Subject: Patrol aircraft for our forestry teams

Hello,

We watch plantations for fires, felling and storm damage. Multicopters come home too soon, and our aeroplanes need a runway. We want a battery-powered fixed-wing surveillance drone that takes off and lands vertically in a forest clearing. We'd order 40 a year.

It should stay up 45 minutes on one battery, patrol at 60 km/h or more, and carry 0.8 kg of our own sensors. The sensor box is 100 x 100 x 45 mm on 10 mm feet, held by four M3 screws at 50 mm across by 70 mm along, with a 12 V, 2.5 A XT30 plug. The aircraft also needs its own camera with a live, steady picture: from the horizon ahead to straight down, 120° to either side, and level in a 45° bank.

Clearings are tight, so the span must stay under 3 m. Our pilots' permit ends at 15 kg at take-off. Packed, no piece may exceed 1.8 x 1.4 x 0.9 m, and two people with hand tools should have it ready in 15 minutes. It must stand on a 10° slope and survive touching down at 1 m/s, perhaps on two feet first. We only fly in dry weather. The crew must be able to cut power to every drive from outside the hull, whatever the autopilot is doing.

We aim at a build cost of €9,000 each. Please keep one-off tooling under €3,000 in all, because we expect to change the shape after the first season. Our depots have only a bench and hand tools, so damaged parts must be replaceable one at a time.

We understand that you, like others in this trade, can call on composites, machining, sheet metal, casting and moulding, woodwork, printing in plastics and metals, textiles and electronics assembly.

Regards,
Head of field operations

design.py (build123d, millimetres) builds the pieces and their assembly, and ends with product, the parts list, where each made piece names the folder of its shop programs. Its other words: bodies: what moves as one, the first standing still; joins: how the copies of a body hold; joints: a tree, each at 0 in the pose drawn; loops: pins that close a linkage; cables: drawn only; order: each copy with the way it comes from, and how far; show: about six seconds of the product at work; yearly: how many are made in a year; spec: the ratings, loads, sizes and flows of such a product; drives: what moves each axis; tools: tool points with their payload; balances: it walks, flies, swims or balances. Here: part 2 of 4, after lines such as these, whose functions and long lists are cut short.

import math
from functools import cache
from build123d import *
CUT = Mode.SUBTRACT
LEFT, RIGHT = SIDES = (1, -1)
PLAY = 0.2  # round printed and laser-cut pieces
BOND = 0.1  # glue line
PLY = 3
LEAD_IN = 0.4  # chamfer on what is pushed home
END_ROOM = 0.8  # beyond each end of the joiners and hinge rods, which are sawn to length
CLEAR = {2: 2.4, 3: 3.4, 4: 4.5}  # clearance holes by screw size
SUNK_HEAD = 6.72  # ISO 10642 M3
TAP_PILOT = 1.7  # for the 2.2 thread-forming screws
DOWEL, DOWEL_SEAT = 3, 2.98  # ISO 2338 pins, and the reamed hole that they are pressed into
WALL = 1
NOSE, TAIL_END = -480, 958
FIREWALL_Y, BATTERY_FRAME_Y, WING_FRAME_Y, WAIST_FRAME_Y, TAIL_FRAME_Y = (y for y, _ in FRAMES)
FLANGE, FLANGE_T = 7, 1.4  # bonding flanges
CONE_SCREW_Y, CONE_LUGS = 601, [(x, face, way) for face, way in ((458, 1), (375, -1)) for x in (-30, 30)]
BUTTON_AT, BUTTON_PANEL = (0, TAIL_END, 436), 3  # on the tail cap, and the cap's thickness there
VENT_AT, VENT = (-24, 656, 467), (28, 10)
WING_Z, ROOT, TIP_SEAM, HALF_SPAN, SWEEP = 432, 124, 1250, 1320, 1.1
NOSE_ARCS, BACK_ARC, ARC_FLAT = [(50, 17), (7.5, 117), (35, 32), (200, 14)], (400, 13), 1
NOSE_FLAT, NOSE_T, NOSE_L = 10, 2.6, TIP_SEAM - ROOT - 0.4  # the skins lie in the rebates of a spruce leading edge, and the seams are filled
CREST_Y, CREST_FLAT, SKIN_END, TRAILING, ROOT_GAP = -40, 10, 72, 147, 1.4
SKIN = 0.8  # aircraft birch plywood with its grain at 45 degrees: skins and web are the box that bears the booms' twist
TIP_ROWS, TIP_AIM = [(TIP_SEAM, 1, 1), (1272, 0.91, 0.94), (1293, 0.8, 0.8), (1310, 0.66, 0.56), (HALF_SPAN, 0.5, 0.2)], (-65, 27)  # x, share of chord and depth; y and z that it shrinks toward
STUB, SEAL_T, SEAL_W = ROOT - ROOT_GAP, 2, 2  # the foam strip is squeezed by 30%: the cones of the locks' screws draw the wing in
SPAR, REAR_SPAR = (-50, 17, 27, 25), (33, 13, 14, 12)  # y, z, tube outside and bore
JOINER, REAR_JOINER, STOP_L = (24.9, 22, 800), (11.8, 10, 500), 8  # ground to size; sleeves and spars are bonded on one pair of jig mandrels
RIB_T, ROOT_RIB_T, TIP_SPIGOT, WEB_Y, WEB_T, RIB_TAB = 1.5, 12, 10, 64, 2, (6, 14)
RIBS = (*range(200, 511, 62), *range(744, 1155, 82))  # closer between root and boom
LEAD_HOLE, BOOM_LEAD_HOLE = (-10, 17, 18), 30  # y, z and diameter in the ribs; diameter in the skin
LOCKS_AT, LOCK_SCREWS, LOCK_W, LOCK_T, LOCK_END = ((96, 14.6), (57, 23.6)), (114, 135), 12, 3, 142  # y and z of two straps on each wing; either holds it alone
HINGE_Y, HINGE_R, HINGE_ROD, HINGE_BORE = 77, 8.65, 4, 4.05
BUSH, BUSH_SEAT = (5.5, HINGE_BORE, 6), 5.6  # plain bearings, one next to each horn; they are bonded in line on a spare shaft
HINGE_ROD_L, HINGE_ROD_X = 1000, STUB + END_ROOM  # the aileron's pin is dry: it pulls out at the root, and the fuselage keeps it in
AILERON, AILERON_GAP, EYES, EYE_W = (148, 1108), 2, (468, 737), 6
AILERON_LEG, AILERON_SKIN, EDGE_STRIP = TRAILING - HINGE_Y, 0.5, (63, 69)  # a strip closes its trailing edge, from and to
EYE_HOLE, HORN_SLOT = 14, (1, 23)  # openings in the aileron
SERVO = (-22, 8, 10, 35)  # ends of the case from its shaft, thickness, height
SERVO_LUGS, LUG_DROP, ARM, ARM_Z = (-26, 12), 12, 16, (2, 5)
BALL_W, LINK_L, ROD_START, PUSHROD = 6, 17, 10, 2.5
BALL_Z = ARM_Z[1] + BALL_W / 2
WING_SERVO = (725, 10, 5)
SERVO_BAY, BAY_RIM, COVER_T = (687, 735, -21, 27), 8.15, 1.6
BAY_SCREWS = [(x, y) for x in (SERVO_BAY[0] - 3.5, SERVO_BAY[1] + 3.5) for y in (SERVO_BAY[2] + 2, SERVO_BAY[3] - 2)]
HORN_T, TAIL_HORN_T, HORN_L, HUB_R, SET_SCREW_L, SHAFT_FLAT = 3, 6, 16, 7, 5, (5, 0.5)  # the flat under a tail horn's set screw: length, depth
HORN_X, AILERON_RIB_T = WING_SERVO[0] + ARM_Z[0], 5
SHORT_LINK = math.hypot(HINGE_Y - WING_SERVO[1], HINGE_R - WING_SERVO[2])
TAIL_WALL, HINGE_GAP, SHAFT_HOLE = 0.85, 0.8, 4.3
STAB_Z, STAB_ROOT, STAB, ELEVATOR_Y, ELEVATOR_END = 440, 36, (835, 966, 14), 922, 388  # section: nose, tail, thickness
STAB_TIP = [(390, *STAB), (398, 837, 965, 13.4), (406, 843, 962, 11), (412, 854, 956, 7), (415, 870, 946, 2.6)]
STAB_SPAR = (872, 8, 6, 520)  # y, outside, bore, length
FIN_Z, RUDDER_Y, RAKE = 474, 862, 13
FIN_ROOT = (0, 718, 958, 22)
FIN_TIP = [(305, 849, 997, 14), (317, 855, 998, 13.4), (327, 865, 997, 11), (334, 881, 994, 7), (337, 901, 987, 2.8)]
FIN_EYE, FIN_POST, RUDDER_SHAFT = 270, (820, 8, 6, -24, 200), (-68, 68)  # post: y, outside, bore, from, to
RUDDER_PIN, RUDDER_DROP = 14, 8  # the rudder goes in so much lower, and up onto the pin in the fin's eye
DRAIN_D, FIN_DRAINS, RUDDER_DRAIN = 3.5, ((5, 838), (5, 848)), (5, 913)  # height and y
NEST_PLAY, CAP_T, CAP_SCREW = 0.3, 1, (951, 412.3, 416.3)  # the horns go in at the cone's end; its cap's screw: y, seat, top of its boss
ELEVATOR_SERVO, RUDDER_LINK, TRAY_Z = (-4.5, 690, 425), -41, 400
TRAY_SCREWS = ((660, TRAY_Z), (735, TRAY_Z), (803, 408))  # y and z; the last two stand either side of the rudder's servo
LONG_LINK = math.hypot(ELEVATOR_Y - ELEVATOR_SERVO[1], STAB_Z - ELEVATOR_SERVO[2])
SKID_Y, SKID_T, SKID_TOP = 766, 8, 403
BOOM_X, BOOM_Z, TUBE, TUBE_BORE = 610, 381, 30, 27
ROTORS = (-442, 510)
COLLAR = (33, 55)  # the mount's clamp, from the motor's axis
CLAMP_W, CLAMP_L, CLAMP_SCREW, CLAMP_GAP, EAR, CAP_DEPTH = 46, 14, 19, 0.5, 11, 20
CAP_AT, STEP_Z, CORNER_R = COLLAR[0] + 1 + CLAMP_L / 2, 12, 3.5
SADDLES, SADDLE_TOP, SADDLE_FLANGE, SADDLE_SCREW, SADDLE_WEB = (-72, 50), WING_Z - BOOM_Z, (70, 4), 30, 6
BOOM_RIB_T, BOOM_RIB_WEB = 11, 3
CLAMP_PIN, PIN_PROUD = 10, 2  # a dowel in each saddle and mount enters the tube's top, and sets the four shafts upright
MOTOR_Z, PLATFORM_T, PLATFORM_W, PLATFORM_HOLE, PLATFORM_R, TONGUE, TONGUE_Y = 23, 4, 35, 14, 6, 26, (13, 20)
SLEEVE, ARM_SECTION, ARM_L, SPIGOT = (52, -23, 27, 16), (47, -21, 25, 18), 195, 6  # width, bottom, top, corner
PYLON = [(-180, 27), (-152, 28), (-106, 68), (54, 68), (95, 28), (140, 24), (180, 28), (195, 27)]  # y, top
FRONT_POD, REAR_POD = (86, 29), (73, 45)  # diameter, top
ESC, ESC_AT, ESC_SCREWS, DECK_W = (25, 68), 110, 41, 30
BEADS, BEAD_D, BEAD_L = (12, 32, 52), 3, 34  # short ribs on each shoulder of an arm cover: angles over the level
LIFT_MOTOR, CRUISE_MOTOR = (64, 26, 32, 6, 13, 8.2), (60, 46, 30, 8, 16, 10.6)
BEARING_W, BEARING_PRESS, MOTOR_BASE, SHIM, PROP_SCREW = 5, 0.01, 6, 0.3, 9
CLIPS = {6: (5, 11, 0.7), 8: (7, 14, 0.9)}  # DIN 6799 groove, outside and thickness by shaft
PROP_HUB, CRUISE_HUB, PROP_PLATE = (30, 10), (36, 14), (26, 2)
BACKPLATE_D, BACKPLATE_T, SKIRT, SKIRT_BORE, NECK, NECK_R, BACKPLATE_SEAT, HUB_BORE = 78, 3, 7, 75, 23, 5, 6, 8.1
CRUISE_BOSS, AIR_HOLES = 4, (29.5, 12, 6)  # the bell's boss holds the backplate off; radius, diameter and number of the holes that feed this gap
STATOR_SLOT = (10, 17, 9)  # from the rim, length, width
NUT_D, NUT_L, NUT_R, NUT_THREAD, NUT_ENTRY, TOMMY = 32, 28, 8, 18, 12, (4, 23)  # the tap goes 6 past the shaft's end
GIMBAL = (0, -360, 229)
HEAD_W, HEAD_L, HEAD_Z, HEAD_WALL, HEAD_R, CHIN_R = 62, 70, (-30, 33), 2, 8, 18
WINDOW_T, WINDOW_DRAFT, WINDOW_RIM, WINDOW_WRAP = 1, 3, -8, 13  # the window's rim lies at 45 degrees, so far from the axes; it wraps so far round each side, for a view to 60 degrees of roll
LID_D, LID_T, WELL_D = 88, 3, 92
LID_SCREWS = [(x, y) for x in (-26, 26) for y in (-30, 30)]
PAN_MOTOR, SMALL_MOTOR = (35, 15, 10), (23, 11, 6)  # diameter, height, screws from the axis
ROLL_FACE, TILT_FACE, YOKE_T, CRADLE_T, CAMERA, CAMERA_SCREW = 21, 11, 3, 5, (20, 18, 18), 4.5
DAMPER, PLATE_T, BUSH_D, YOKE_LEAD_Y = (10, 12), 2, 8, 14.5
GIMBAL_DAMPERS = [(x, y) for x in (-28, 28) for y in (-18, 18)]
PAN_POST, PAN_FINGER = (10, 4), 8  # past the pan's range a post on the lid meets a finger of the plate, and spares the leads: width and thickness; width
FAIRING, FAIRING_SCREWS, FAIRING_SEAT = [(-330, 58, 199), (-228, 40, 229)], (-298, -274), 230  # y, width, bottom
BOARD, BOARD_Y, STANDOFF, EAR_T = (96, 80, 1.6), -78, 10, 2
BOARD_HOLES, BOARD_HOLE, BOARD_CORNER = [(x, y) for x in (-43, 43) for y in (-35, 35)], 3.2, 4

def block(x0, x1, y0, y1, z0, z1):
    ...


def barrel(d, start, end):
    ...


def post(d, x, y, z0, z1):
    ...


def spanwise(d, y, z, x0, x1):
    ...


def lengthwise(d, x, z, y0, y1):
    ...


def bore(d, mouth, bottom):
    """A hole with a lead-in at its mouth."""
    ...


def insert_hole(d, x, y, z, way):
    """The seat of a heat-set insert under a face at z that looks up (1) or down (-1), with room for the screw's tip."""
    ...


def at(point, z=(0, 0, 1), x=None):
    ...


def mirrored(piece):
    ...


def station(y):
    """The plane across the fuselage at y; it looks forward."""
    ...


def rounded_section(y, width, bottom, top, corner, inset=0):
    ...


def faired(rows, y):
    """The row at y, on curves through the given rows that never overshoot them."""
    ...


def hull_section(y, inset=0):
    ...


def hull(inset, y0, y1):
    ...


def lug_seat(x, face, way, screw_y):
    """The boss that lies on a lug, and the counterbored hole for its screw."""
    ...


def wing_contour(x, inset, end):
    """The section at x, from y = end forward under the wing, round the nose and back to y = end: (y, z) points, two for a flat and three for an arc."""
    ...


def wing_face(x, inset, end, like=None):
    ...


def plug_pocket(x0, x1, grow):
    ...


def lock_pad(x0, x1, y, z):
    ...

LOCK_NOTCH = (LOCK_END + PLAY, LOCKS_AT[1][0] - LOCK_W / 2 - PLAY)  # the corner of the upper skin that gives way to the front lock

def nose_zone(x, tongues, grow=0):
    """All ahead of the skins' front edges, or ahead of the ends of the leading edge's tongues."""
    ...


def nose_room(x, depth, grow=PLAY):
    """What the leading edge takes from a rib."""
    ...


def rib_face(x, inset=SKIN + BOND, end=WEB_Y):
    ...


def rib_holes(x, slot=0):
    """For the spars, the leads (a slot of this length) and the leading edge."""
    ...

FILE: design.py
def rib_recess(x, bosses):
    """What is taken from the side of a printed rib: all but its rim, the collars of the spars and its bosses (y, z, length, height)."""
    with BuildSketch() as recess:
        add(rib_face(x, SKIN + 1.6, WEB_Y - 1.5))
        add(nose_room(x, NOSE_T + 1.6, 2), mode=CUT)
        for y, z, d, _ in (SPAR, REAR_SPAR):
            with Locations((y, z)):
                Rectangle(d + 3, 50, mode=CUT)
        for y, z, length, height in bosses:
            with Locations((y, z)):
                Rectangle(length, height, mode=CUT)
    return recess.sketch


def make_wing_rib(number):
    x = RIBS[number - 1] + RIB_T / 2
    with BuildPart() as rib:
        with BuildSketch():
            add(rib_face(x))
            with Locations((WEB_Y + WEB_T / 2, sum(RIB_TAB) / 2)):
                Rectangle(WEB_T, RIB_TAB[1] - RIB_TAB[0])
            add(rib_holes(x, 2 * LEAD_HOLE[2]), mode=CUT)
        extrude(amount=RIB_T)
    return rib.part


BOOM_RIBS = (BOOM_X - SADDLE_SCREW, BOOM_X + SADDLE_SCREW)


def boom_rib(place):  # the hardpoint for two screws of the boom
    x = place + BOOM_RIB_T / 2
    with BuildPart() as rib:
        with BuildSketch(Plane.YZ):
            add(rib_face(x, SKIN + 0.02))
            add(rib_holes(x, LEAD_HOLE[2]), mode=CUT)
        extrude(amount=BOOM_RIB_T / 2, both=True)
        for s in SIDES:
            extrude(Plane.YZ.offset(s * BOOM_RIB_WEB / 2) * rib_recess(x, [(y, 0, 12, 24) for y in SADDLES]), BOOM_RIB_T, dir=(s, 0, 0), mode=CUT)
        add(block(-RIB_T, RIB_T, WEB_Y, WEB_Y + WEB_T, *RIB_TAB))
        add([insert_hole(4, 0, y, SKIN + 0.02, -1) for y in SADDLES], mode=CUT)
    return rib.part


def make_inner_boom_rib():
    return boom_rib(BOOM_RIBS[0])


def make_boom_rib():
    return boom_rib(BOOM_RIBS[1])


def make_wing_web():  # closes the wing box ahead of the aileron, and spaces the ribs
    top = wing_contour(ROOT, SKIN + BOND, WEB_Y + WEB_T)[-1][-1][1]
    with BuildPart() as web:
        with BuildSketch():
            with Locations((LOCK_END + BOND, SKIN + BOND)):
                Rectangle(TIP_SEAM - TIP_SPIGOT - LOCK_END - 1, top - SKIN - BOND, align=Align.MIN)
            for places, width in ((RIBS, RIB_T), (BOOM_RIBS, 2 * RIB_T), (EYES, EYE_W)):
                with Locations(*((x, sum(RIB_TAB) / 2) for x in places)):
                    Rectangle(width + PLAY, RIB_TAB[1] - RIB_TAB[0] + PLAY, mode=CUT)
        extrude(amount=WEB_T)
    return web.part


def trailing_block(x0, x1):
    """A fixed length of trailing edge, whose tongue lies between the lips of the skin."""
    with BuildPart() as wedge:
        extrude(wing_face(x0, 0, TRAILING), x1 - x0, dir=(1, 0, 0))
        add(block(x0, x1, -200, SKIN_END + PLAY, -1, 40), mode=CUT)
        add(Solid.extrude(wing_face(x0, SKIN + BOND, SKIN_END + 1), (x1 - x0, 0, 0)) & block(x0, x1, WEB_Y + WEB_T, 200, 0, 40))
    return wedge.part


def make_left_root_rib():  # solid between the spars, where it passes the wing's twist to the joiners
    end, x = AILERON[0] - AILERON_GAP, ROOT + ROOT_RIB_T
    hinge = lambda along: (along, HINGE_Y, HINGE_R)
    with BuildPart() as rib:
        with BuildSketch(Plane.YZ.offset(ROOT)):
            add(rib_face(x, end=WEB_Y + WEB_T))
            add(rib_holes(x), mode=CUT)
        extrude(amount=ROOT_RIB_T)
        extrude(Plane.YZ.offset(ROOT + 1.8) * rib_recess(x, [((SPAR[0] + REAR_SPAR[0]) / 2, SPAR[1], REAR_SPAR[0] - SPAR[0], 50)]), ROOT_RIB_T, dir=(1, 0, 0), mode=CUT)
        add(Solid.extrude(wing_face(ROOT, 0, SKIN_END + 1), (LOCK_END - ROOT, 0, 0)) & block(ROOT, end, LOCK_NOTCH[1] + PLAY, 200, SKIN + BOND, 40))
        add([trailing_block(ROOT, end), *(lock_pad(ROOT, LOCK_END, *lock) for lock in LOCKS_AT)])
        add([plug_pocket(ROOT, x, BOND), *(insert_hole(3, LOCK_SCREWS[1], y, z, 1) for y, z in LOCKS_AT)], mode=CUT)
        add([barrel(10, hinge(ROOT), hinge(ROOT + 7)), bore(HINGE_ROD + PLAY, hinge(ROOT + 7), hinge(end))], mode=CUT)  # pliers get at the hinge pin
    return rib.part


def make_right_root_rib():
    return mirrored(make_left_root_rib())


def make_root_seal():
    with BuildPart() as seal:
        with BuildSketch():
            add(rib_face(ROOT, 0, TRAILING - 8))
            add(rib_face(ROOT, SEAL_W, LOCKS_AT[0][0] + LOCK_W), mode=CUT)
        extrude(amount=SEAL_T)
    return seal.part


def joiner_stop(seat):  # bonded in a spar
    with BuildPart() as stop:
        Cylinder(seat / 2 - BOND, STOP_L, align=(Align.CENTER, Align.CENTER, Align.MIN))
        Hole(seat / 2 - 3)
        chamfer(edges().filter_by(GeomType.CIRCLE).sort_by(SortBy.RADIUS)[-2:], LEAD_IN)
    return stop.part


def make_main_joiner_stop():
    return joiner_stop(SPAR[3])


def make_rear_joiner_stop():
    return joiner_stop(REAR_SPAR[3])


def make_wing_lock():
    pitch = LOCK_SCREWS[1] - LOCK_SCREWS[0]
    with BuildPart() as plate:
        with BuildSketch():
            SlotCenterToCenter(pitch, LOCK_W)
        extrude(amount=LOCK_T)
        with Locations((0, 0, LOCK_T)), GridLocations(pitch, 0, 2, 1):
            CounterSinkHole(CLEAR[3] / 2, SUNK_HEAD / 2, counter_sink_angle=90)
    return plate.part


def make_left_trailing_edge():
    x0 = AILERON[1] + AILERON_GAP
    slope = math.tan(math.radians(BACK_ARC[1]))
    with BuildPart() as piece:
        add(trailing_block(x0, TIP_SEAM))
        for start, y in ((x0 + 2, HINGE_Y + 6), (x0 + 18, WEB_Y + WEB_T + 1.2)):  # hollow, open toward the tip
            with BuildSketch(Plane.YZ.offset(start)):
                front = 0.4 + (TRAILING - y) * slope - (y < SKIN_END) * (SKIN + 0.3)
                Polygon((y, SKIN + 1.2 if y < SKIN_END else 1), (TRAILING - 8, 1), (TRAILING - 8, 0.4 + 8 * slope), (y, front), align=None)
            extrude(amount=TIP_SEAM - start, mode=CUT)
        add(bore(HINGE_ROD + PLAY, (x0, HINGE_Y, HINGE_R), (HINGE_ROD_X + HINGE_ROD_L + END_ROOM, HINGE_Y, HINGE_R)), mode=CUT)
    return piece.part


def make_right_trailing_edge():
    return mirrored(make_left_trailing_edge())


def tip_section(x, inset, end, chord, depth):
    """The outermost section, shrunk along its chord and in depth."""
    shrink = Matrix([[1, 0, 0, 0], [0, chord, 0, TIP_AIM[0] * (1 - chord)], [0, 0, depth, TIP_AIM[1] * (1 - depth)], [0, 0, 0, 1]])
    return wing_face(x, inset, end, TIP_SEAM).outer_wire().transform_geometry(shrink)


def make_left_wing_tip():
    walls = [(x + 1.2 * (x == TIP_SEAM), WALL / depth, TRAILING - 13 / depth, chord, depth) for x, chord, depth in TIP_ROWS[:-1]]
    with BuildPart() as tip:
        add(Solid.make_loft([tip_section(x, 0, TRAILING, chord, depth) for x, chord, depth in TIP_ROWS]))
        extrude(wing_face(TIP_SEAM, SKIN + BOND, WEB_Y), TIP_SPIGOT, dir=(-1, 0, 0))  # spigot
        add(Solid.make_loft([tip_section(*wall) for wall in walls]), mode=CUT)
        extrude(Plane.YZ.offset(TIP_SEAM) * nose_zone(TIP_SEAM, True, PLAY), TIP_SPIGOT, dir=(-1, 0, 0), mode=CUT)
        extrude(wing_face(TIP_SEAM + 2, 2, WEB_Y - 1.4, TIP_SEAM), TIP_SPIGOT + 2, dir=(-1, 0, 0), mode=CUT)
    return tip.part


def make_right_wing_tip():
    return mirrored(make_left_wing_tip())


def aileron_face(inset, leg):
    """The aileron's wedge about its hinge: x aft, y up."""
    r = HINGE_R - inset
    with BuildSketch() as face:
        with BuildLine():
            under = Line((leg, -r), (0, -r))
            nose = JernArc(under @ 1, under % 1, r, -180 - BACK_ARC[1])
            over = PolarLine(nose @ 1, leg, -BACK_ARC[1])
            Line(over @ 1, under @ 0)
        make_face()
    return face.sketch


def make_left_aileron():
    with BuildPart() as skin:
        with BuildSketch(Plane.YZ.offset(AILERON[0])):
            add(aileron_face(0, AILERON_LEG))
            add(aileron_face(AILERON_SKIN, AILERON_LEG + 0.3), mode=CUT)
        extrude(amount=AILERON[1] - AILERON[0])
        add([*(lengthwise(EYE_HOLE, x, 0, -10, 0) for x in EYES), block(HORN_X - BOND, HORN_X + HORN_T + BOND, *HORN_SLOT, -10, 0)], mode=CUT)
    return skin.part


def make_right_aileron():
    return mirrored(make_left_aileron())


def edge_section():
    """The wedge between the aileron's two lips, about the hinge."""
    r, slope = HINGE_R - AILERON_SKIN - 0.05, math.radians(BACK_ARC[1])
    return [*((y, -r) for y in EDGE_STRIP), *((y, r / math.cos(slope) - y * math.tan(slope)) for y in EDGE_STRIP[::-1])]


def make_aileron_edge():  # makes the aileron a closed tube
    with BuildPart() as strip:
        with BuildSketch(Plane.YZ):
            Polygon(*edge_section(), align=None)
        extrude(amount=(AILERON[1] - AILERON[0]) / 2, both=True)
    return strip.part


def make_aileron_rib():  # turns on the hinge pin
    with BuildPart() as rib:
        with BuildSketch(Plane.YZ):
            add(aileron_face(AILERON_SKIN + BOND, AILERON_LEG - 8))
            Circle((HINGE_ROD + PLAY) / 2, mode=CUT)
            Polygon((HORN_L, -6), (44, -6), (44, -4), (HORN_L, 2.4), align=None, mode=CUT)
        extrude(amount=AILERON_RIB_T / 2, both=True)
        chamfer([e for e in edges().filter_by(GeomType.CIRCLE) if e.is_closed], LEAD_IN)
    return rib.part


def make_hinge_eye():  # about the hinge, with a tenon through the web
    back, low, high = WEB_Y + WEB_T - HINGE_Y, RIB_TAB[0] - HINGE_R, RIB_TAB[1] - HINGE_R
    with BuildPart() as eye:
        with BuildSketch(Plane.YZ):
            Circle(4.5)
            Polygon((0, -3), (0, 3), (back + 2, 3), (back + 2, 8), (back, 8), (back, high), (back - WEB_T, high), (back - WEB_T, low), (back, low), (back, -6), (back + 2, -6), (back + 2, -3), align=None)
            Circle(BUSH_SEAT / 2, mode=CUT)
        extrude(amount=EYE_W / 2, both=True)
        chamfer([e for e in edges().filter_by(GeomType.CIRCLE) if e.is_closed], LEAD_IN)
    return eye.part


def make_aileron_horn():  # about the hinge: x aft, y up
    with BuildPart() as horn:
        with BuildSketch():
            throat = HORN_SLOT[0] + PLAY
            Polygon((-5, 5), (5, 5), (HORN_L, 2.4), (HORN_L, -HINGE_R - 2), (3, -ARM - 4), (-4, -ARM - 4), (-4, -ARM + 3), (throat, -10.5), (throat, -6.5), (-5, -4), align=None)
            fillet(vertices(), 1.5)
            Circle(HINGE_BORE / 2, mode=CUT)
            with Locations((0, -ARM)):
                Circle(1, mode=CUT)  # M2
        extrude(amount=HORN_T)
    return horn.part


def make_servo_frame():
    x0, x1, y0, y1 = SERVO_BAY
    with BuildPart() as frame:
        with BuildSketch():
            Rectangle(x1 - x0 + 2 * BAY_RIM, y1 - y0 + 8)
            Rectangle(x1 - x0, y1 - y0, mode=CUT)
            with Locations(*((x - (x0 + x1) / 2, y - (y0 + y1) / 2) for x, y in BAY_SCREWS)):
                Circle(TAP_PILOT / 2, mode=CUT)
        extrude(amount=5)
    return frame.part


def servo_bosses(place, way):
    """Two bosses that reach a servo's lugs from the face that its case lies on (way: 1 or -1 along its thickness), and their pilot holes."""
    return ([place * lengthwise(6, x, -LUG_DROP, way * 1, way * (SERVO[2] / 2 + 1)) for x in SERVO_LUGS],
            [place * lengthwise(TAP_PILOT, x, -LUG_DROP, 0, way * 6) for x in SERVO_LUGS])


def make_left_servo_cover():
    x0, x1, y0, y1 = SERVO_BAY
    bosses, pilots = servo_bosses(at(WING_SERVO, (1, 0, 0)), -1)
    with BuildPart() as cover:
        with BuildSketch():
            with Locations(((x0 + x1) / 2, (y0 + y1) / 2)):
                RectangleRounded(x1 - x0 + 2 * BAY_RIM, y1 - y0 + 8, 4)
            with Locations(*BAY_SCREWS):
                Circle(CLEAR[2] / 2, mode=CUT)
            with Locations((WING_SERVO[0] + sum(ARM_Z) / 2, WING_SERVO[1])):
                RectangleRounded(5, 20, 1, mode=CUT)
        extrude(amount=-COVER_T)
        add(bosses)
        add(pilots, mode=CUT)
    return cover.part


def make_right_servo_cover():
    return mirrored(make_left_servo_cover())


def pushrod(centres):
    with BuildPart() as rod:
        Cylinder(PUSHROD / 2, centres - 2 * ROD_START, align=(Align.CENTER, Align.CENTER, Align.MIN))  # M2.5 at both ends
    return rod.part


def make_short_pushrod():
    return pushrod(SHORT_LINK)


def make_long_pushrod():
    return pushrod(LONG_LINK)


# ---------------------------------------------------------------- tail; each surface is built with its span along x

def foil_half(row, y):
    """Half the thickness of a symmetric NACA section at y."""
    _, nose, tail, thickness = row
    s = (y - nose) / (tail - nose)
    return (5 * thickness - 3) * (0.2969 * math.sqrt(s) - 0.126 * s - 0.3516 * s ** 2 + 0.2843 * s ** 3 - 0.1015 * s ** 4) + 0.5 * s


def foil(row, end=None, inset=0, hinge=None):
    """A section from its nose to y = end; with a hinge, up to the cove in which a control surface turns."""
    x, nose, tail, _ = row
    if hinge:
        r = foil_half(row, hinge)
        end = hinge - math.sqrt((r + HINGE_GAP) ** 2 - (r - 0.7) ** 2)
    end, start = end or tail, nose + 1.5 * inset
    shares = [1 - math.cos(k * math.pi / 16) for k in range(9)]
    upper = [(start + (end - start) * s, max(foil_half(row, start + (end - start) * s) - inset * (1.3 - 0.3 * s), 0) if s else 0) for s in shares]
    points = [Vector(x, y, z) for y, z in upper[:0:-1]] + [Vector(x, y, -z) for y, z in upper]
    edges = [Edge.make_spline(points, parameters=list(range(17)))]
    if not hinge:
        return Wire([*edges, Edge.make_line(points[-1], points[0])])
    lips = Vector(x, end, 0.7 - r), Vector(x, end, r - 0.7)
    return Wire([*edges, Edge.make_line(points[-1], lips[0]), Edge.make_three_point_arc(lips[0], (x, hinge - r - HINGE_GAP, 0), lips[1]), Edge.make_line(lips[1], points[0])])


def flap(row, hinge):
    """A control surface's section: round about its hinge, straight to its trailing edge."""
    x, _, tail, _ = row
    r, edge = foil_half(row, hinge), foil_half(row, tail)
    corners = [(x, hinge, r), (x, tail, edge), (x, tail, -edge), (x, hinge, -r)]
    return Wire([*Wire.make_polygon(corners, close=False).edges(), Edge.make_three_point_arc(corners[3], (x, hinge - r, 0), corners[0])])


def flap_room(row, hinge, solid=3.4):
    x, _, tail, _ = row
    r, edge = foil_half(row, hinge), foil_half(row, tail)
    front, back = hinge + solid, tail - (tail - hinge) * (TAIL_WALL + 0.5 - edge) / (r - edge)
    half = r - (r - edge) * solid / (tail - hinge) - TAIL_WALL
    return Wire.make_polygon([(x, front, half), (x, back, 0.5), (x, back, -0.5), (x, front, -half)])


def make_tailplane():
    row = (STAB_ROOT, *STAB)
    y, d, _, length = STAB_SPAR
    with BuildPart() as room:
        extrude(Face(foil(row, ELEVATOR_Y - 7, TAIL_WALL)), STAB_TIP[0][0] - STAB_ROOT, dir=(1, 0, 0))
        add([block(x, x + width, y - 12, y + 12, -9, 9) for x, width in ((STAB_ROOT, 6), (150, 2), (length / 2 - 8, 4))], mode=CUT)  # ribs
    with BuildPart() as half:
        extrude(Face(foil(row, hinge=ELEVATOR_Y)), STAB_TIP[0][0] - STAB_ROOT, dir=(1, 0, 0))
        add(Solid.make_loft([foil((x, nose - 0.1, tail, thickness + 0.2)) for x, nose, tail, thickness in STAB_TIP]))
        add(room.part, mode=CUT)
        add([bore(d + PLAY, (STAB_ROOT, y, 0), (length / 2, y, 0)), spanwise(SHAFT_HOLE, ELEVATOR_Y, 0, ELEVATOR_END, ELEVATOR_END + 12)], mode=CUT)
    return half.part


def make_elevator():
    row = (STAB_ROOT + 1, *STAB)
    with BuildPart() as half:
        extrude(Face(flap(row, ELEVATOR_Y)), ELEVATOR_END - row[0], dir=(1, 0, 0))
        extrude(Face(flap_room(row, ELEVATOR_Y)), ELEVATOR_END - row[0], dir=(1, 0, 0), mode=CUT)
        add(bore(HINGE_ROD + PLAY, (row[0], ELEVATOR_Y, 0), (ELEVATOR_END, ELEVATOR_Y, 0)), mode=CUT)
    return half.part


def rudder_hinge(height):
    return RUDDER_Y + height * math.tan(math.radians(RAKE))


def fin_row(height):
    return [a + (b - a) * height / FIN_TIP[0][0] for a, b in zip(FIN_ROOT, FIN_TIP[0])]


def raked(y, d, start, end):
    """A cylinder parallel to the rudder's hinge, through y at the fin's root."""
    return barrel(d, *((s * math.cos(math.radians(RAKE)), y + s * math.sin(math.radians(RAKE)), 0) for s in (start, end)))


def on_hinge(s):
    """On the rudder's hinge, with x along it."""
    return Pos(s * math.cos(math.radians(RAKE)), RUDDER_Y + s * math.sin(math.radians(RAKE))) * Rot(Z=RAKE)


def fin_room(height):
    return foil(fin_row(height), rudder_hinge(height) - 12, TAIL_WALL)


def fin_opening(amount):
    """The hole in the fin's bonding face, and in the tail cone's under it; it lets the powder out."""
    return Solid.extrude(Face(foil(FIN_ROOT, FIN_POST[0] - 14, 3)), (amount, 0, 0))


def make_fin():
    y, d, _, _, top = FIN_POST
    with BuildPart() as room:
        add(Solid.make_loft([fin_room(FLANGE_T), fin_room(FIN_TIP[0][0] - 1)], ruled=True))
        add(fin_opening(FLANGE_T + 1))
        add([raked(y, 26, s, s + width) for s, width in ((-6, 14), (95, 2), (top - 12, 4))], mode=CUT)  # ribs
    with BuildPart() as fin:
        add(Solid.make_loft([foil(row, hinge=rudder_hinge(row[0])) for row in (FIN_ROOT, FIN_TIP[0])], ruled=True))
        add(Solid.make_loft([foil(row, hinge=rudder_hinge(row[0])) for row in FIN_TIP]))
        add(room.part, mode=CUT)
        add([on_hinge(FIN_EYE) * part for part in (spanwise(7.4, 0, 0, -EYE_W / 2, EYE_W / 2), block(-EYE_W / 2, EYE_W / 2, -11, 0, -2, 2))])
        add([raked(y, d + PLAY, -10, top), on_hinge(FIN_EYE) * bore(DOWEL + BOND, (-EYE_W / 2, 0, 0), (EYE_W, 0, 0)), *(post(DRAIN_D, *drain, -15, 15) for drain in FIN_DRAINS)], mode=CUT)
    return fin.part


def make_rudder():
    low, notch, start, end = fin_row(1.5), EYE_W / 2 + 0.6, RUDDER_SHAFT[1], FIN_EYE - RUDDER_PIN
    with BuildPart() as rudder:
        add(Solid.make_loft([flap(row, rudder_hinge(row[0])) for row in (low, FIN_TIP[0])], ruled=True))
        add(Solid.make_loft([flap(row, rudder_hinge(row[0])) for row in FIN_TIP]))
        add(Solid.make_loft([flap_room(fin_row(h), rudder_hinge(h), 7.7) for h in (1, FIN_TIP[0][0] - 2)], ruled=True), mode=CUT)
        add(on_hinge(FIN_EYE) * block(-notch, notch + RUDDER_DROP, -14, 4.4, -12, 12), mode=CUT)
        add([raked(RUDDER_Y, HINGE_ROD + PLAY, -10, start + 1), on_hinge(FIN_EYE) * bore(DOWEL + PLAY, (-notch, 0, 0), (end - FIN_EYE - 1, 0, 0)), post(DRAIN_D, *RUDDER_DRAIN, -15, 15)], mode=CUT)
        add(on_hinge(start) * Solid.make_cone(*(foil_half(fin_row(s), rudder_hinge(s)) - 1.3 for s in (start, end)), end - start, Plane.YZ), mode=CUT)  # the nose is hollow between shaft and pin
    return rudder.part


FIN_PLACE = at((0, 0, FIN_Z), (-1, 0, 0), (0, 0, 1))
RUDDER_AXIS = Vector(0, math.sin(math.radians(RAKE)), math.cos(math.radians(RAKE)))
AHEAD = Vector(0, -RUDDER_AXIS.Z, RUDDER_AXIS.Y)
RUDDER_FOOT = Vector(0, RUDDER_Y, FIN_Z)
RUDDER_PIVOT = RUDDER_FOOT + RUDDER_AXIS * RUDDER_LINK
RUDDER_SERVO_PLACE = at(RUDDER_PIVOT + AHEAD * SHORT_LINK - RUDDER_AXIS * BALL_Z, RUDDER_AXIS, -AHEAD)
ELEVATOR_SERVO_PLACE = at(ELEVATOR_SERVO, (-1, 0, 0))
RUDDER_HORN_PLACE = at(RUDDER_PIVOT - RUDDER_AXIS * (BALL_W / 2 + TAIL_HORN_T), RUDDER_AXIS, (1, 0, 0))
ELEVATOR_HORN_PLACE = at((ELEVATOR_SERVO[0] - ARM_Z[1] + TAIL_HORN_T, ELEVATOR_Y, STAB_Z), (-1, 0, 0), (0, 0, -1))
# The shoulder of each bush in the cone, looking out: one behind each horn's nest, and one where its shaft leaves
TAIL_BUSHES = [ELEVATOR_HORN_PLACE * at((0, 0, -NEST_PLAY - 1), (0, 0, -1)), at((BUSH[2] - STAB_ROOT, ELEVATOR_Y, STAB_Z), (-1, 0, 0)),
               RUDDER_HORN_PLACE * at((0, 0, -NEST_PLAY - 1), (0, 0, -1)), at(RUDDER_FOOT - RUDDER_AXIS * (BUSH[2] + 1), RUDDER_AXIS)]


def vent_prism(grow, z0, z1):
    with BuildPart() as prism:
        with BuildSketch(Plane.XY.offset(z0)):
            SlotOverall(VENT[0] + 2 * grow, VENT[1] + 2 * grow)
        extrude(amount=z1 - z0)
    return prism.part


def horn_nest(z0, z1, start):
    """A cheek from z0 to z1, and a fence on it from the angle start, against which a tail horn lies with its bore on the hinge's line."""
    with BuildPart() as nest:
        add(post(2 * HUB_R + 4, 0, 0, z0, z1))
        with BuildSketch(Plane.XZ.rotated((0, 0, start))):
            Polygon((HUB_R + NEST_PLAY, z1), (HUB_R + 2, z1), (HUB_R + 2, TAIL_HORN_T - 1), (HUB_R + NEST_PLAY, TAIL_HORN_T - 1), align=None)
        revolve(axis=Axis.Z, revolution_arc=54)
    return nest.part


def make_tail_cone():
    front = TAIL_FRAME_Y + PLY / 2
    post_y, post_d, _, post_from, _ = FIN_POST
    with BuildPart() as flange:
        add(block(-80, 80, front, front + 2, 340, 490))
        extrude(rounded_section(front - 1, 92, 380, 462, 30), 4, dir=(0, 1, 0), mode=CUT)
        add([block(x - 5.5, x + 5.5, front, front + 2, face + way * 0.5, face - way * 20) for x, face, way in CONE_LUGS], mode=CUT)  # the lugs pass here
    seats = [lug_seat(*place, CONE_SCREW_Y) for place in CONE_LUGS]
    inside = [flange.part, *(boss for boss, _ in seats), FIN_PLACE * raked(post_y, 14, post_from, 0), block(-7, 7, SKID_Y - 16, SKID_Y + 16, 380, SKID_TOP + 1.5), Pos(VENT_AT) * vent_prism(2, -7, 5),
              *(post(10, 0, y, 360, z) for y, z in TRAY_SCREWS)]
    for horn, start in ((RUDDER_HORN_PLACE, -160), (ELEVATOR_HORN_PLACE, 106)):
        inside += [horn * horn_nest(-NEST_PLAY - 1.5, -NEST_PLAY, start), horn * post(9, 0, 0, -32, -NEST_PLAY - 1)]
    cap_y, cap_seat, cap_boss = CAP_SCREW
    with BuildPart() as room:
        add(hull(WALL, TAIL_FRAME_Y - 2, TAIL_END + 2))
        add(inside, mode=CUT)
    with BuildPart() as cone:
        add(hull(0, TAIL_FRAME_Y, TAIL_END))
        _, nose, tail, thickness = FIN_ROOT
        add(FIN_PLACE * Solid.make_loft([foil((-drop, nose - lead, tail, thickness + swell)) for drop, lead, swell in ((22, 44, 16), (13, 20, 7), (6, 6, 2), (0, 0, 0))]))
        extrude(Face(foil((-STAB_ROOT, *STAB))).moved(Pos(0, 0, STAB_Z)), 2 * STAB_ROOT, dir=(1, 0, 0))
        add(room.part, mode=CUT)
        add(post(6, 0, cap_y, cap_seat, cap_boss))
        add([FIN_PLACE * fin_opening(-20), block(-19.5, 19.5, TAIL_END - CAP_T, TAIL_END + 10, 400, 459), post(CLEAR[2], 0, cap_y, cap_seat, cap_boss)], mode=CUT)
        add([FIN_PLACE * raked(post_y, post_d + PLAY, post_from - 1, 5), FIN_PLACE * raked(RUDDER_Y, SHAFT_HOLE, -80, 5),
             spanwise(STAB_SPAR[1] + PLAY, STAB_SPAR[0], STAB_Z, -50, 50), spanwise(SHAFT_HOLE, ELEVATOR_Y, STAB_Z, -50, 50), *(seat * post(BUSH_SEAT, 0, 0, 0, 45) for seat in TAIL_BUSHES)], mode=CUT)
        add([horn * spanwise(4, 0, TAIL_HORN_T / 2, -8, -45) for horn in (RUDDER_HORN_PLACE, ELEVATOR_HORN_PLACE)], mode=CUT)  # for the key
        add([link * post(5, 0, 0, BALL_W / 2, 45) for link in LINKS[5::2]], mode=CUT)  # the horns' link screws come out here, which frees the servo tray
        add([hole for _, holes in seats for hole in holes], mode=CUT)
        for y, z in TRAY_SCREWS:
            add([post(CLEAR[3], 0, y, 360, z), post(6.5, 0, y, 360, z - 2)], mode=CUT)
        add([block(-SKID_T / 2 - BOND, SKID_T / 2 + BOND, SKID_Y - 14 - BOND, SKID_Y + 14 + BOND, 380, SKID_TOP), Pos(VENT_AT) * vent_prism(BOND, -10, 8)], mode=CUT)
    return cone.part


def make_tail_cap():
    y, _, boss = CAP_SCREW
    face = TAIL_END - CAP_T
    with BuildPart() as cap:
        extrude(Face(hull_section(face)), CAP_T, dir=(0, 1, 0))
        extrude(Face(hull_section(face, WALL + PLAY)), 2.5, dir=(0, -1, 0))
        extrude(Face(hull_section(face, 2 * WALL + PLAY)), 2.5, dir=(0, -1, 0), mode=CUT)
        add([block(-3, 3, y - 3, face, boss, boss + 7), lengthwise(18, BUTTON_AT[0], BUTTON_AT[2], TAIL_END - BUTTON_PANEL, face)])
        add([post(TAP_PILOT, 0, y, boss, boss + 7), lengthwise(12.2, BUTTON_AT[0], BUTTON_AT[2], TAIL_END - BUTTON_PANEL - 1, TAIL_END + 1)], mode=CUT)  # the arming button goes through here
    return cap.part


def make_tail_vent():
    with BuildPart() as vent:
        add(vent_prism(0, -6, 1.5))
        with BuildSketch(Plane.XY.offset(2)):
            with GridLocations(7.5, 0, 3, 1):
                Rectangle(6, 4.5)
        extrude(amount=-9, mode=CUT)
    return vent.part

def make_tail_skid():
    with BuildPart() as skid:
        with BuildSketch(Plane.YZ):
            Polygon((-14, 0), (-14, -8), (2, -24), (14, -24), (14, 0), align=None)
            fillet(vertices().sort_by(Axis.Y)[:2], 6)
        extrude(amount=SKID_T / 2, both=True)
    return skid.part


def make_servo_tray():
    x, y, z = ELEVATOR_SERVO
    half, ((front, _), (middle, _), (rear, rear_z)) = SERVO[2] / 2, TRAY_SCREWS
    shelf_bosses, shelf_pilots = servo_bosses(ELEVATOR_SERVO_PLACE, 1)
    wall_bosses, wall_pilots = servo_bosses(RUDDER_SERVO_PLACE, -1)
    with BuildPart() as tray:
        add(block(-4, half + 2, front - 5, middle + 10, TRAY_Z, TRAY_Z + 3))
        add([post(8, 0, screw, seat, seat + 7.5) for screw, seat in TRAY_SCREWS])
        add(block(half, half + 2, front - 5, middle, TRAY_Z, z - half))
        with BuildSketch(Plane.YZ.offset(half)):  # the rudder servo's wall
            Polygon((middle - 4, TRAY_Z), (middle + 10, TRAY_Z), (middle + 13, SKID_TOP + 2.5), (rear - 10, rear_z + 0.5), (rear + 2, rear_z + 0.5), (rear + 2, 432), (middle + 15, 438), (middle - 4, z - half), align=None)
        extrude(amount=3.5)
        for gusset, foot in ((middle + 10, TRAY_Z + 2), (rear + 2, rear_z + 0.5)):  # one at each of its ends
            with BuildSketch(station(gusset)):
                Polygon((-3.4, foot), (half, foot), (half, 431), (-3.4, foot + 7), align=None)
            extrude(amount=3 if foot > rear_z else 7)
        add(block(x + 2, x + 26, y + SERVO_LUGS[0] - 4, y + SERVO_LUGS[1] + 4, z - half - 2, z - half))
        add(shelf_bosses + wall_bosses)
        add([*shelf_pilots, *wall_pilots, *(insert_hole(3, 0, screw, seat, -1) for screw, seat in TRAY_SCREWS)], mode=CUT)
    return tray.part


def make_tail_horn():
    with BuildPart() as horn:
        with BuildSketch():
            Circle(HUB_R)
            Polygon((2, -5.5), (ARM, -3), (ARM, 3), (2, 5.5), align=None)
            with Locations((ARM, 0)):
                Circle(3)
        extrude(amount=TAIL_HORN_T)
        add([bore(HINGE_BORE, (0, 0, TAIL_HORN_T), (0, 0, 0)), bore(HINGE_BORE, (0, 0, 0), (0, 0, 1)), post(2, ARM, 0, 0, TAIL_HORN_T), spanwise(3, 0, TAIL_HORN_T / 2, -HUB_R, 0)], mode=CUT)  # M2 for the link, M3 for the set screw
    return horn.part


def tube(outside, inside, length, lead_in=0):
    with BuildPart() as piece:
        with BuildSketch():
            Circle(outside / 2)
            if inside:
                Circle(inside / 2, mode=CUT)
        extrude(amount=length)
        if lead_in:
            chamfer(edges().filter_by(GeomType.CIRCLE).sort_by(SortBy.RADIUS)[-2:], lead_in)
    return piece.part


ELEVATOR_SHAFT = 2 * (ELEVATOR_END + 11)
ELEVATOR_FLAT = ELEVATOR_SHAFT / 2 + ELEVATOR_HORN_PLACE.position.X - TAIL_HORN_T / 2
RUDDER_FLAT = RUDDER_LINK - (BALL_W + TAIL_HORN_T) / 2 - RUDDER_SHAFT[0]


def horn_shaft(length, flat):
    """With a flat toward +x under its horn's set screw: it carries the torque, and sets the surface's neutral."""
    with BuildPart() as shaft:
        add(tube(HINGE_ROD, 0, length, LEAD_IN))
        add(block(HINGE_ROD / 2 - SHAFT_FLAT[1], HINGE_ROD, -HINGE_ROD, HINGE_ROD, flat - SHAFT_FLAT[0] / 2, flat + SHAFT_FLAT[0] / 2), mode=CUT)
    return shaft.part


def make_elevator_shaft():
    return horn_shaft(ELEVATOR_SHAFT, ELEVATOR_FLAT)


def make_rudder_shaft():
    return horn_shaft(RUDDER_SHAFT[1] - RUDDER_SHAFT[0], RUDDER_FLAT)


# ---------------------------------------------------------------- booms; heights from the tube's axis

def make_clamp_cap():  # its bore along z
    half = CLAMP_W / 2
    with BuildPart() as cap:
        with BuildSketch():
            Polygon((-half, -CLAMP_GAP), (-half, -EAR), (-14, -EAR), (-7, -CAP_DEPTH), (7, -CAP_DEPTH), (14, -EAR), (half, -EAR), (half, -CLAMP_GAP), align=None)
            fillet([v for v in vertices() if abs(v.X) < half], CORNER_R)
            Circle(TUBE / 2, mode=CUT)
        extrude(amount=CLAMP_L)
        add([lengthwise(CLEAR[4], side * CLAMP_SCREW, CLAMP_L / 2, -EAR, 0) for side in SIDES], mode=CUT)
        add(lengthwise(3, 0, CLAMP_L / 2, -CAP_DEPTH, -10), mode=CUT)  # M3 for the cover
    return cap.part


def make_boom_saddle():  # its bore along z
    half, web, (width, flange) = CLAMP_W / 2, SADDLE_WEB / 2, SADDLE_FLANGE
    left = [(half, CLAMP_GAP), (half, EAR), (14, EAR), (web, 20.5), (web, SADDLE_TOP - flange), (width / 2, SADDLE_TOP - flange), (width / 2, SADDLE_TOP)]
    with BuildPart() as saddle:
        with BuildSketch():
            Polygon(*left, *((-x, y) for x, y in left[::-1]), align=None)
            fillet([v for v in vertices() if abs(v.X) < half], CORNER_R)
            Circle(TUBE / 2, mode=CUT)
        extrude(amount=CLAMP_L)
        for side in SIDES:
            add([lengthwise(4, side * CLAMP_SCREW, CLAMP_L / 2, 0, EAR), lengthwise(CLEAR[4], side * SADDLE_SCREW, CLAMP_L / 2, SADDLE_TOP - flange, SADDLE_TOP)], mode=CUT)  # M4, and clear
        add(lengthwise(DOWEL_SEAT, 0, CLAMP_L / 2, 0, TUBE / 2 + CLAMP_PIN - PIN_PROUD + 0.5), mode=CUT)
    return saddle.part


def bolt_circle(motor):
    return [(motor[2] / 2 * math.cos(a), motor[2] / 2 * math.sin(a)) for a in map(math.radians, (45, 135, 225, 315))]


def make_motor_mount():  # on the motor's axis, with the tube toward +y
    with BuildPart() as mount:
        with BuildSketch(Plane.XY.offset(MOTOR_Z)):
            left = [(PLATFORM_W / 2, -PLATFORM_W / 2), (PLATFORM_W / 2, TONGUE_Y[0]), (TONGUE / 2, TONGUE_Y[1]), (TONGUE / 2, COLLAR[1])]
            Polygon(*left, *((-x, y) for x, y in left[::-1]), align=None)
            fillet([v for v in vertices() if v.Y < COLLAR[0]], PLATFORM_R)
            Circle(PLATFORM_HOLE / 2, mode=CUT)
            with Locations(*bolt_circle(LIFT_MOTOR)):
                Circle(CLEAR[4] / 2, mode=CUT)
        extrude(amount=-PLATFORM_T)
        add([block(-TONGUE / 2, TONGUE / 2, *COLLAR, STEP_Z, MOTOR_Z), block(-CLAMP_W / 2, CLAMP_W / 2, *COLLAR, CLAMP_GAP, STEP_Z)])
        add([lengthwise(TUBE, 0, 0, *COLLAR), *(post(4, side * CLAMP_SCREW, CAP_AT, 0, STEP_Z) for side in SIDES)], mode=CUT)  # M4
        add(post(DOWEL_SEAT, 0, CAP_AT, 0, MOTOR_Z), mode=CUT)
    return mount.part


def cover_seat(y):
    """The boss by which a cover is screwed to a clamp cap, and its hole."""
    return post(10, 0, y, SLEEVE[1] + 0.5, -CAP_DEPTH), post(CLEAR[3], 0, y, SLEEVE[1] - 1, -CAP_DEPTH)


def make_pylon():
    width, bottom, _, corner = SLEEVE
    with BuildPart() as pylon:
        loft([rounded_section(y, width, bottom, top, corner) for y, top in PYLON], ruled=True)
        loft([rounded_section(y, width, bottom, top - 0.6 * (PYLON[0][0] < y < PYLON[-1][0]), corner, WALL) for y, top in PYLON], ruled=True, mode=CUT)
        split(bisect_by=Plane.XY.offset(SADDLE_TOP - 0.5), keep=Keep.BOTTOM)
        for y in SADDLES:
            boss, hole = cover_seat(y)
            add(boss)
            add([hole, block(-40, 40, y - CLAMP_L / 2 - 0.5, y + CLAMP_L / 2 + 0.5, SADDLE_TOP - SADDLE_FLANGE[1] - 4.5, SADDLE_TOP),
                 *(post(8, side * CLAMP_SCREW, y, bottom - 1, -EAR) for side in SIDES)], mode=CUT)
    return pylon.part


def make_arm_cover():  # from the pylon toward +y
    width, _, top, corner = ARM_SECTION
    with BuildPart() as cover:
        extrude(rounded_section(0, *ARM_SECTION), ARM_L, dir=(0, 1, 0))
        for y, way in ((0, 1), (ARM_L, -1)):
            loft([rounded_section(y, *SLEEVE), rounded_section(y + way * 2, *SLEEVE), rounded_section(y + way * 16, *ARM_SECTION, 0.3)], ruled=True)
            extrude(rounded_section(y, *SLEEVE, WALL + PLAY), SPIGOT, dir=(0, -way, 0))
        add(block(-DECK_W / 2, DECK_W / 2, 2, ARM_L - 2, top - 4, top))  # a flat deck for the speed controller
        with BuildSketch(Plane.XY.offset(top - 1)):  # ribs along the top
            for y0, y1 in ((20, ESC_AT - ESC_SCREWS - 6), (ESC_AT + ESC_SCREWS + 6, ARM_L - 18)):
                with Locations((0, (y0 + y1) / 2)), GridLocations(8, 0, 3, 1):
                    SlotOverall(y1 - y0, 2.4, rotation=90)
        extrude(amount=4)
        for angle in map(math.radians, BEADS):
            x, z = width / 2 - corner * (1 - math.cos(angle)), top - corner * (1 - math.sin(angle))
            add([Pos(s * x, ARM_L - 3, z) * Rot(X=90) * Solid.make_cone(BEAD_D / 2 + 1.4, BEAD_D / 2 - 0.7, BEAD_L) for s in SIDES])
        chamfer(faces().sort_by(Axis.Y)[0].edges() + faces().sort_by(Axis.Y)[-1].edges(), LEAD_IN)
        extrude(rounded_section(3, *ARM_SECTION, WALL), ARM_L - 6, dir=(0, 1, 0), mode=CUT)
        for y, way in ((0, 1), (ARM_L, -1)):
            loft([rounded_section(y + way * 3, *SLEEVE, 2), rounded_section(y + way * 14, *ARM_SECTION, 1.6)], mode=CUT)
            extrude(rounded_section(y, *SLEEVE, 2 * WALL + PLAY), SPIGOT, dir=(0, -way, 0), mode=CUT)
            add([lengthwise(TUBE + PLAY, 0, 0, y, y + way * 4), block(-20, 20, y, y + way * 4, 12, 21)], mode=CUT)  # the tube, and the leads over it
        add([post(6, 0, ESC_AT + s * ESC_SCREWS, top - 6, top - 0.5) for s in SIDES])
        add([block(-ESC[0] / 2 - 0.5, ESC[0] / 2 + 0.5, ESC_AT - ESC[1] / 2 - 0.5, ESC_AT + ESC[1] / 2 + 0.5, 16, top + 1),
             *(post(TAP_PILOT, 0, ESC_AT + s * ESC_SCREWS, top - 7, top) for s in SIDES)], mode=CUT)
    return cover.part


def pod(size, neck):
    """A cup under a lift motor, with its neck toward +y."""
    d, top = size
    bottom = SLEEVE[1]
    boss, hole = cover_seat(CAP_AT)

    def cup(inset):
        with BuildPart() as form:
            with BuildSketch(Plane.XZ):
                with Locations((0, bottom + inset + 2)):
                    Rectangle(d / 2 - inset, top - bottom - 2 * inset - 2, align=Align.MIN)
                fillet(vertices().group_by(Axis.X)[-1].sort_by(Axis.Y)[0], 12 - inset)
                fillet(vertices().group_by(Axis.Y)[-1].sort_by(Axis.X)[-1], (d - LIFT_MOTOR[0]) / 2 - 2.2 - inset)
            revolve(axis=Axis.Z)
            loft([rounded_section(y, SLEEVE[0], low, SLEEVE[2], SLEEVE[3], inset) for y, low in ((12, bottom + 4), (CAP_AT - 10, bottom), (neck, bottom))], ruled=True)
        return form.part

    with BuildPart() as piece:
        add(cup(0))
        add(cup(WALL), mode=CUT)
        add(boss)
        add([hole, post(LIFT_MOTOR[0] + 3, 0, 0, MOTOR_Z - 1, top + 1), *(post(8.5, x, y, bottom - 1, 0) for x, y in bolt_circle(LIFT_MOTOR))], mode=CUT)
        add([post(6, side * CLAMP_SCREW, CAP_AT, bottom - 1, -EAR) for side in SIDES], mode=CUT)  # for the key
    return piece.part


def make_front_pod():
    return pod(FRONT_POD, PYLON[0][0] - ARM_L - ROTORS[0])


def make_rear_pod():
    return pod(REAR_POD, ROTORS[1] - PYLON[-1][0] - ARM_L)


def make_propeller_plate():
    with BuildPart() as plate:
        with BuildSketch():
            Circle(PROP_PLATE[0] / 2)
            with PolarLocations(PROP_SCREW, 2):
                Circle(CLEAR[3] / 2, mode=CUT)
        extrude(amount=PROP_PLATE[1])
    return plate.part


# ---------------------------------------------------------------- cruise propeller's hub

def make_backplate():  # from the boss of the motor's bell
    r, neck = BACKPLATE_D / 2, CRUISE_HUB[0] / 2
    with BuildPart() as plate:
        with BuildSketch(Plane.XZ):
            Polygon((HUB_BORE / 2, 0), (SKIRT_BORE / 2, 0), (SKIRT_BORE / 2, -SKIRT), (r, -SKIRT), (r, BACKPLATE_T - 1), (r - 1, BACKPLATE_T), (neck, BACKPLATE_T), (neck, NECK), (HUB_BORE / 2, NECK), align=None)
            fillet([v for v in vertices() if math.dist((v.X, v.Y), (neck, BACKPLATE_T)) < 0.1], NECK_R)
        revolve(axis=Axis.Z)
        with Locations((0, 0, NECK)), PolarLocations(PROP_SCREW, 2):
            CounterBoreHole(CLEAR[3] / 2, 3, NECK - BACKPLATE_SEAT, NECK)
        with Locations((0, 0, BACKPLATE_T)), PolarLocations(AIR_HOLES[0], AIR_HOLES[2], 30):
            Hole(AIR_HOLES[1] / 2, BACKPLATE_T)
    return plate.part


def make_spinner_nut():
    with BuildPart() as nut:
        Cylinder(NUT_D / 2, NUT_L, align=(Align.CENTER, Align.CENTER, Align.MIN))
        fillet(edges().group_by(Axis.Z)[-1], NUT_R)
        add([post(8, 0, 0, 0, NUT_THREAD), post(6.8, 0, 0, 0, TOMMY[1]), spanwise(TOMMY[0], 0, TOMMY[1], -NUT_D, NUT_D)], mode=CUT)  # M8, and a hole for a tommy bar
    return nut.part


# ---------------------------------------------------------------- camera head

def head_profile(inset):
    """The head from the side: x aft, y up."""
    with BuildSketch(Plane.YZ) as profile:
        with Locations((0, HEAD_Z[0] + inset)):
            Rectangle(HEAD_L - 2 * inset, HEAD_Z[1] - HEAD_Z[0] - inset, align=(Align.CENTER, Align.MIN))
        fillet(vertices().group_by(Axis.Y)[0], CHIN_R - inset)
    return profile.sketch


WINDOW_PLANE = Plane((0, WINDOW_RIM * math.sqrt(0.5), WINDOW_RIM * math.sqrt(0.5)), x_dir=(1, 0, 0), z_dir=(0, -1, -1))


def flank(side, inset, draft):
    """A side of the head, looking out; it leans in by the draft beyond the window's rim."""
    return Plane(WINDOW_PLANE.origin + Vector(side * (HEAD_W / 2 - inset), 0, 0), z_dir=Vector(side, 0, 0) + WINDOW_PLANE.z_dir * math.tan(math.radians(draft)))


def head_form(inset, draft=0):
    with BuildPart() as form:
        extrude(head_profile(inset), HEAD_W, both=True)
        for side in SIDES:
            split(bisect_by=flank(side, inset, draft), keep=Keep.BOTTOM)
        fillet([e for e in edges() if abs(e.center().X) > 1 and e.center().Z < HEAD_Z[1] - 1], HEAD_R - inset)
    return form.part


def window_zone():
    return WINDOW_PLANE.location * block(-HEAD_W, HEAD_W, -HEAD_L, HEAD_L, -PLAY, HEAD_L)


def make_camera_head():
    back = ROLL_FACE + SMALL_MOTOR[1]
    with BuildPart() as opening:  # all beyond the window's rim, but for a cheek on each side, inside which the window is bonded
        add(window_zone())
        for side in SIDES:
            add(Solid.extrude(head_profile(WINDOW_WRAP).face(), (side * HEAD_W, 0, 0)).split(flank(side, HEAD_WALL - WINDOW_T - BOND, 0)), mode=CUT)
    with BuildPart() as head:
        add(head_form(0))
        add(head_form(HEAD_WALL), mode=CUT)
        add([lengthwise(20, 0, 0, back, HEAD_L / 2 - 1), *(post(7, x, y, HEAD_Z[1] - 8, HEAD_Z[1]) for x, y in LID_SCREWS)])
        add(opening.part, mode=CUT)
        add(block(-2, 2, back, back + 1.9, -2, HEAD_Z[1]), mode=CUT)  # the leads' way into the roll motor's shaft
        add([lengthwise(CLEAR[2], s * SMALL_MOTOR[2], 0, back, HEAD_L) for s in SIDES] + [post(TAP_PILOT, x, y, HEAD_Z[1] - 9, HEAD_Z[1]) for x, y in LID_SCREWS], mode=CUT)
    return head.part


def make_camera_window():  # on its rim
    with BuildPart() as window:
        add(WINDOW_PLANE.to_local_coords(head_form(HEAD_WALL - WINDOW_T, WINDOW_DRAFT) - head_form(HEAD_WALL, WINDOW_DRAFT)))
        split(bisect_by=Plane.XY)
    return window.part


def make_head_lid():
    with BuildPart() as lid:
        with BuildSketch():
            Circle(LID_D / 2)
            Circle(4, mode=CUT)
            with Locations(*LID_SCREWS):
                Circle(CLEAR[2] / 2, mode=CUT)
            with PolarLocations(PAN_MOTOR[2], 2):
                Circle(CLEAR[2] / 2, mode=CUT)
        extrude(amount=LID_T)
        with BuildSketch():
            Circle(LID_D / 2)
            Circle(LID_D / 2 - PAN_POST[1], mode=CUT)
            Rectangle(PAN_POST[0], LID_D, align=(Align.CENTER, Align.MAX), mode=Mode.INTERSECT)
        extrude(amount=LID_T + PAN_MOTOR[1] + PLATE_T + 1)
    return lid.part


def make_gimbal_plate():
    with BuildPart() as plate:
        with BuildSketch():
            Circle(PAN_MOTOR[0] / 2)
            for spot in GIMBAL_DAMPERS[2:]:
                SlotCenterPoint((0, 0), spot, DAMPER[0] + 1)
            RectangleRounded(PAN_FINGER, LID_D / 2, 1, align=(Align.CENTER, Align.MIN))
            Circle((BUSH_D + PLAY) / 2, mode=CUT)
            with Locations(*GIMBAL_DAMPERS):
                Circle(CLEAR[3] / 2, mode=CUT)
            with PolarLocations(PAN_MOTOR[2], 2):
                Circle(CLEAR[2] / 2, mode=CUT)
        extrude(amount=PLATE_T)
    return plate.part


def make_roll_yoke():
    side, screw = TILT_FACE + SMALL_MOTOR[1], SMALL_MOTOR[2]
    with BuildPart() as yoke:
        with BuildSketch():
            Polygon((-10, ROLL_FACE), (-10, ROLL_FACE - YOKE_T), (side, ROLL_FACE - YOKE_T), (side, -10), (side + YOKE_T, -10), (side + YOKE_T, ROLL_FACE), align=None)
            fillet([v for v in vertices() if v.X > 0 and v.Y > 0], 1)
        extrude(amount=7, both=True)
        for offset, d in ((-screw, CLEAR[2]), (0, 4), (screw, CLEAR[2])):
            add([lengthwise(d, offset, 0, 15, ROLL_FACE), spanwise(d, offset, 0, side - 1, side + YOKE_T)], mode=CUT)
        add(spanwise(4, YOKE_LEAD_Y, 0, side - 1, side + YOKE_T), mode=CUT)
    return yoke.part


CAMERA_X = TILT_FACE - CRADLE_T - CAMERA[0] / 2


def make_camera_cradle():
    face, top = TILT_FACE - CRADLE_T, CAMERA[2] / 2
    with BuildPart() as cradle:
        add([block(face, TILT_FACE, -9.5, 9.5, -6, top + YOKE_T), block(CAMERA_X - 8, face, -4, 4, top, top + YOKE_T)])
        add(spanwise(4, 0, 0, face, TILT_FACE), mode=CUT)
        for s in SIDES:
            add([spanwise(CLEAR[2], s * SMALL_MOTOR[2], 0, face, TILT_FACE), spanwise(4.4, s * SMALL_MOTOR[2], 0, face, TILT_FACE - YOKE_T), post(CLEAR[2], CAMERA_X + s * CAMERA_SCREW, 0, top, top + YOKE_T)], mode=CUT)
    return cradle.part


def make_camera_fairing():
    def wedge(inset):
        with BuildPart() as form:
            loft([rounded_section(y, width, bottom, 275, 12, inset) for y, width, bottom in FAIRING])
            add(post(WELL_D + 2 * inset, 0, GIMBAL[1], 150, 300), mode=CUT)
        return form.part

    with BuildPart() as room:
        add(wedge(1.4) & block(-50, 50, -400, -246, 150, 300))
        add([post(9, 0, y, 150, FAIRING_SEAT) for y in FAIRING_SCREWS], mode=CUT)
    with BuildPart() as fairing:
        add(wedge(0))
        add(room.part, mode=CUT)
        add(hull(-0.3, FAIRING[0][0] - 10, FAIRING[1][0] + 10), mode=CUT)
        for y in FAIRING_SCREWS:
            add([post(CLEAR[3], 0, y, 150, FAIRING_SEAT), post(6.4, 0, y, 150, FAIRING_SEAT - 2)], mode=CUT)
    return fairing.part


def make_power_board():
    with BuildPart() as board:
        with BuildSketch():
            RectangleRounded(*BOARD[:2], BOARD_CORNER)
            with Locations(*BOARD_HOLES):
                Circle(BOARD_HOLE / 2, mode=CUT)
        extrude(amount=BOARD[2])
    return board.part


# ---------------------------------------------------------------- bought units

def make_stator(motor):
    """An outrunner's base, bearing tube and twelve wound poles"""
    d, height, circle, _, seat, _ = motor
    top = height - 5
    with BuildPart() as stator:
        with BuildSketch():
            Circle(d / 2 - 1)
            with PolarLocations(d / 2 - STATOR_SLOT[0], 4):
                SlotOverall(*STATOR_SLOT[1:], rotation=90, mode=CUT)
            with Locations(*bolt_circle(motor)):
                Circle(2, mode=CUT)
        extrude(amount=MOTOR_BASE)
        add([post(seat + 6, 0, 0, 0, top), post(34, 0, 0, MOTOR_BASE + 3, top - 1)])
        with BuildSketch(Plane.XY.offset(MOTOR_BASE + 2)):
            with PolarLocations((d / 2 + 11) / 2 - 0.3, 12):
                RectangleRounded(d / 2 - 20, 7, 1.5)
        extrude(amount=top - MOTOR_BASE - 2)
        add([post(seat - 2, 0, 0, 0, top), bore(seat - BEARING_PRESS, (0, 0, 0), (0, 0, BEARING_W)), bore(seat - BEARING_PRESS, (0, 0, top), (0, 0, top - BEARING_W))], mode=CUT)
    return stator.part


def make_rotor(motor, shaft_end, boss=0):
    """An outrunner's bell with its fourteen magnets, and its shaft."""
    d, height, _, shaft, _, inner = motor
    groove, _, clip = CLIPS[shaft]
    with BuildPart() as rotor:
        with BuildSketch(Plane.XY.offset(MOTOR_BASE + 0.6)):
            Circle(d / 2)
            Circle(d / 2 - 1.5, mode=CUT)
            with PolarLocations(d / 2 - 2.4, 14):
                Rectangle(2.6, 9)
        extrude(amount=height - MOTOR_BASE - 3.6)
        with BuildSketch(Plane.XY.offset(height - 3)):
            Circle(d / 2)
            with PolarLocations(d / 2 - 11, 6, 30):
                Circle(6.5, mode=CUT)
        extrude(amount=3)
        chamfer(faces().sort_by(Axis.Z)[-1].outer_wire().edges(), 1.5)
        add([post(26, 0, 0, height - 4.5, height + boss), post(inner - 0.2, 0, 0, height - 5, height), Pos(0, 0, -SHIM - clip - 1.5) * tube(shaft, 0, SHIM + clip + 1.5 + height + shaft_end, LEAD_IN)])
        add([post(shaft + 1, 0, 0, -SHIM - clip - 0.05, -SHIM) - post(groove, 0, 0, -5, 0), *(post(3, s * PROP_SCREW, 0, height + boss - 4.5, height + boss) for s in SIDES)], mode=CUT)
    return rotor.part


def make_e_clip(shaft):
    groove, outside, thickness = CLIPS[shaft]
    with BuildPart() as clip:
        with BuildSketch():
            Circle(outside / 2)
            Circle(groove / 2, mode=CUT)
            Polygon((0, -0.42 * groove), (outside, -0.42 * groove), (outside, 0.42 * groove), (0, 0.42 * groove), align=None, mode=CUT)
        extrude(amount=thickness)
    return clip.part


def make_propeller(rows, hub, seat, hand, screws):
    """Two blades; hand 1 turns anticlockwise seen from the side that it pulls toward."""
    def section(radius, chord, pitch, thickness):
        plane = Plane((radius, 0, hub[1] / 2 + 0.5), x_dir=(0, hand * math.cos(math.radians(pitch)), math.sin(math.radians(pitch))), z_dir=(hand, 0, 0))
        spots = [(0.5, 0), (0.4, 0.4), (0.15, 0.6), (-0.2, 0.42), (-0.5, 0), (-0.2, -0.2), (0.15, -0.38), (0.4, -0.32)]
        return Wire([Edge.make_spline([plane.from_local_coords((u * chord, v * thickness)) for u, v in spots], periodic=True, parameters=list(range(9)))])

    radii = [rows[0][0] + (rows[-1][0] - rows[0][0]) * k / 18 for k in range(19)]
    blade = Solid.make_loft([section(r, *faired(rows, r)) for r in radii])
    with BuildPart() as propeller:
        add(post(hub[0], 0, 0, 0, hub[1]))
        with PolarLocations(0, 2):
            add(blade)
        add([bore(seat, (0, 0, 0), (0, 0, hub[1])), *(post(CLEAR[3], s * PROP_SCREW, 0, 0, hub[1]) for s in SIDES if screws)], mode=CUT)
    return propeller.part


def make_lift_controller():  # from the face of its heat sink that lies on the cover
    with BuildPart() as unit:
        with BuildSketch():
            RectangleRounded(ESC[0] + 3, 2 * ESC_SCREWS + 9, 5)
            with GridLocations(0, 2 * ESC_SCREWS, 1, 2):
                Circle(CLEAR[2] / 2, mode=CUT)
        extrude(amount=1.5)
        add(block(-ESC[0] / 2, ESC[0] / 2, -ESC[1] / 2, ESC[1] / 2, -8.5, 0))
        add([block(x - 1, x + 1, -length, length, 1.5, 4) for x, length in ((-8, 43), (0, 36), (8, 43))])
    return unit.part
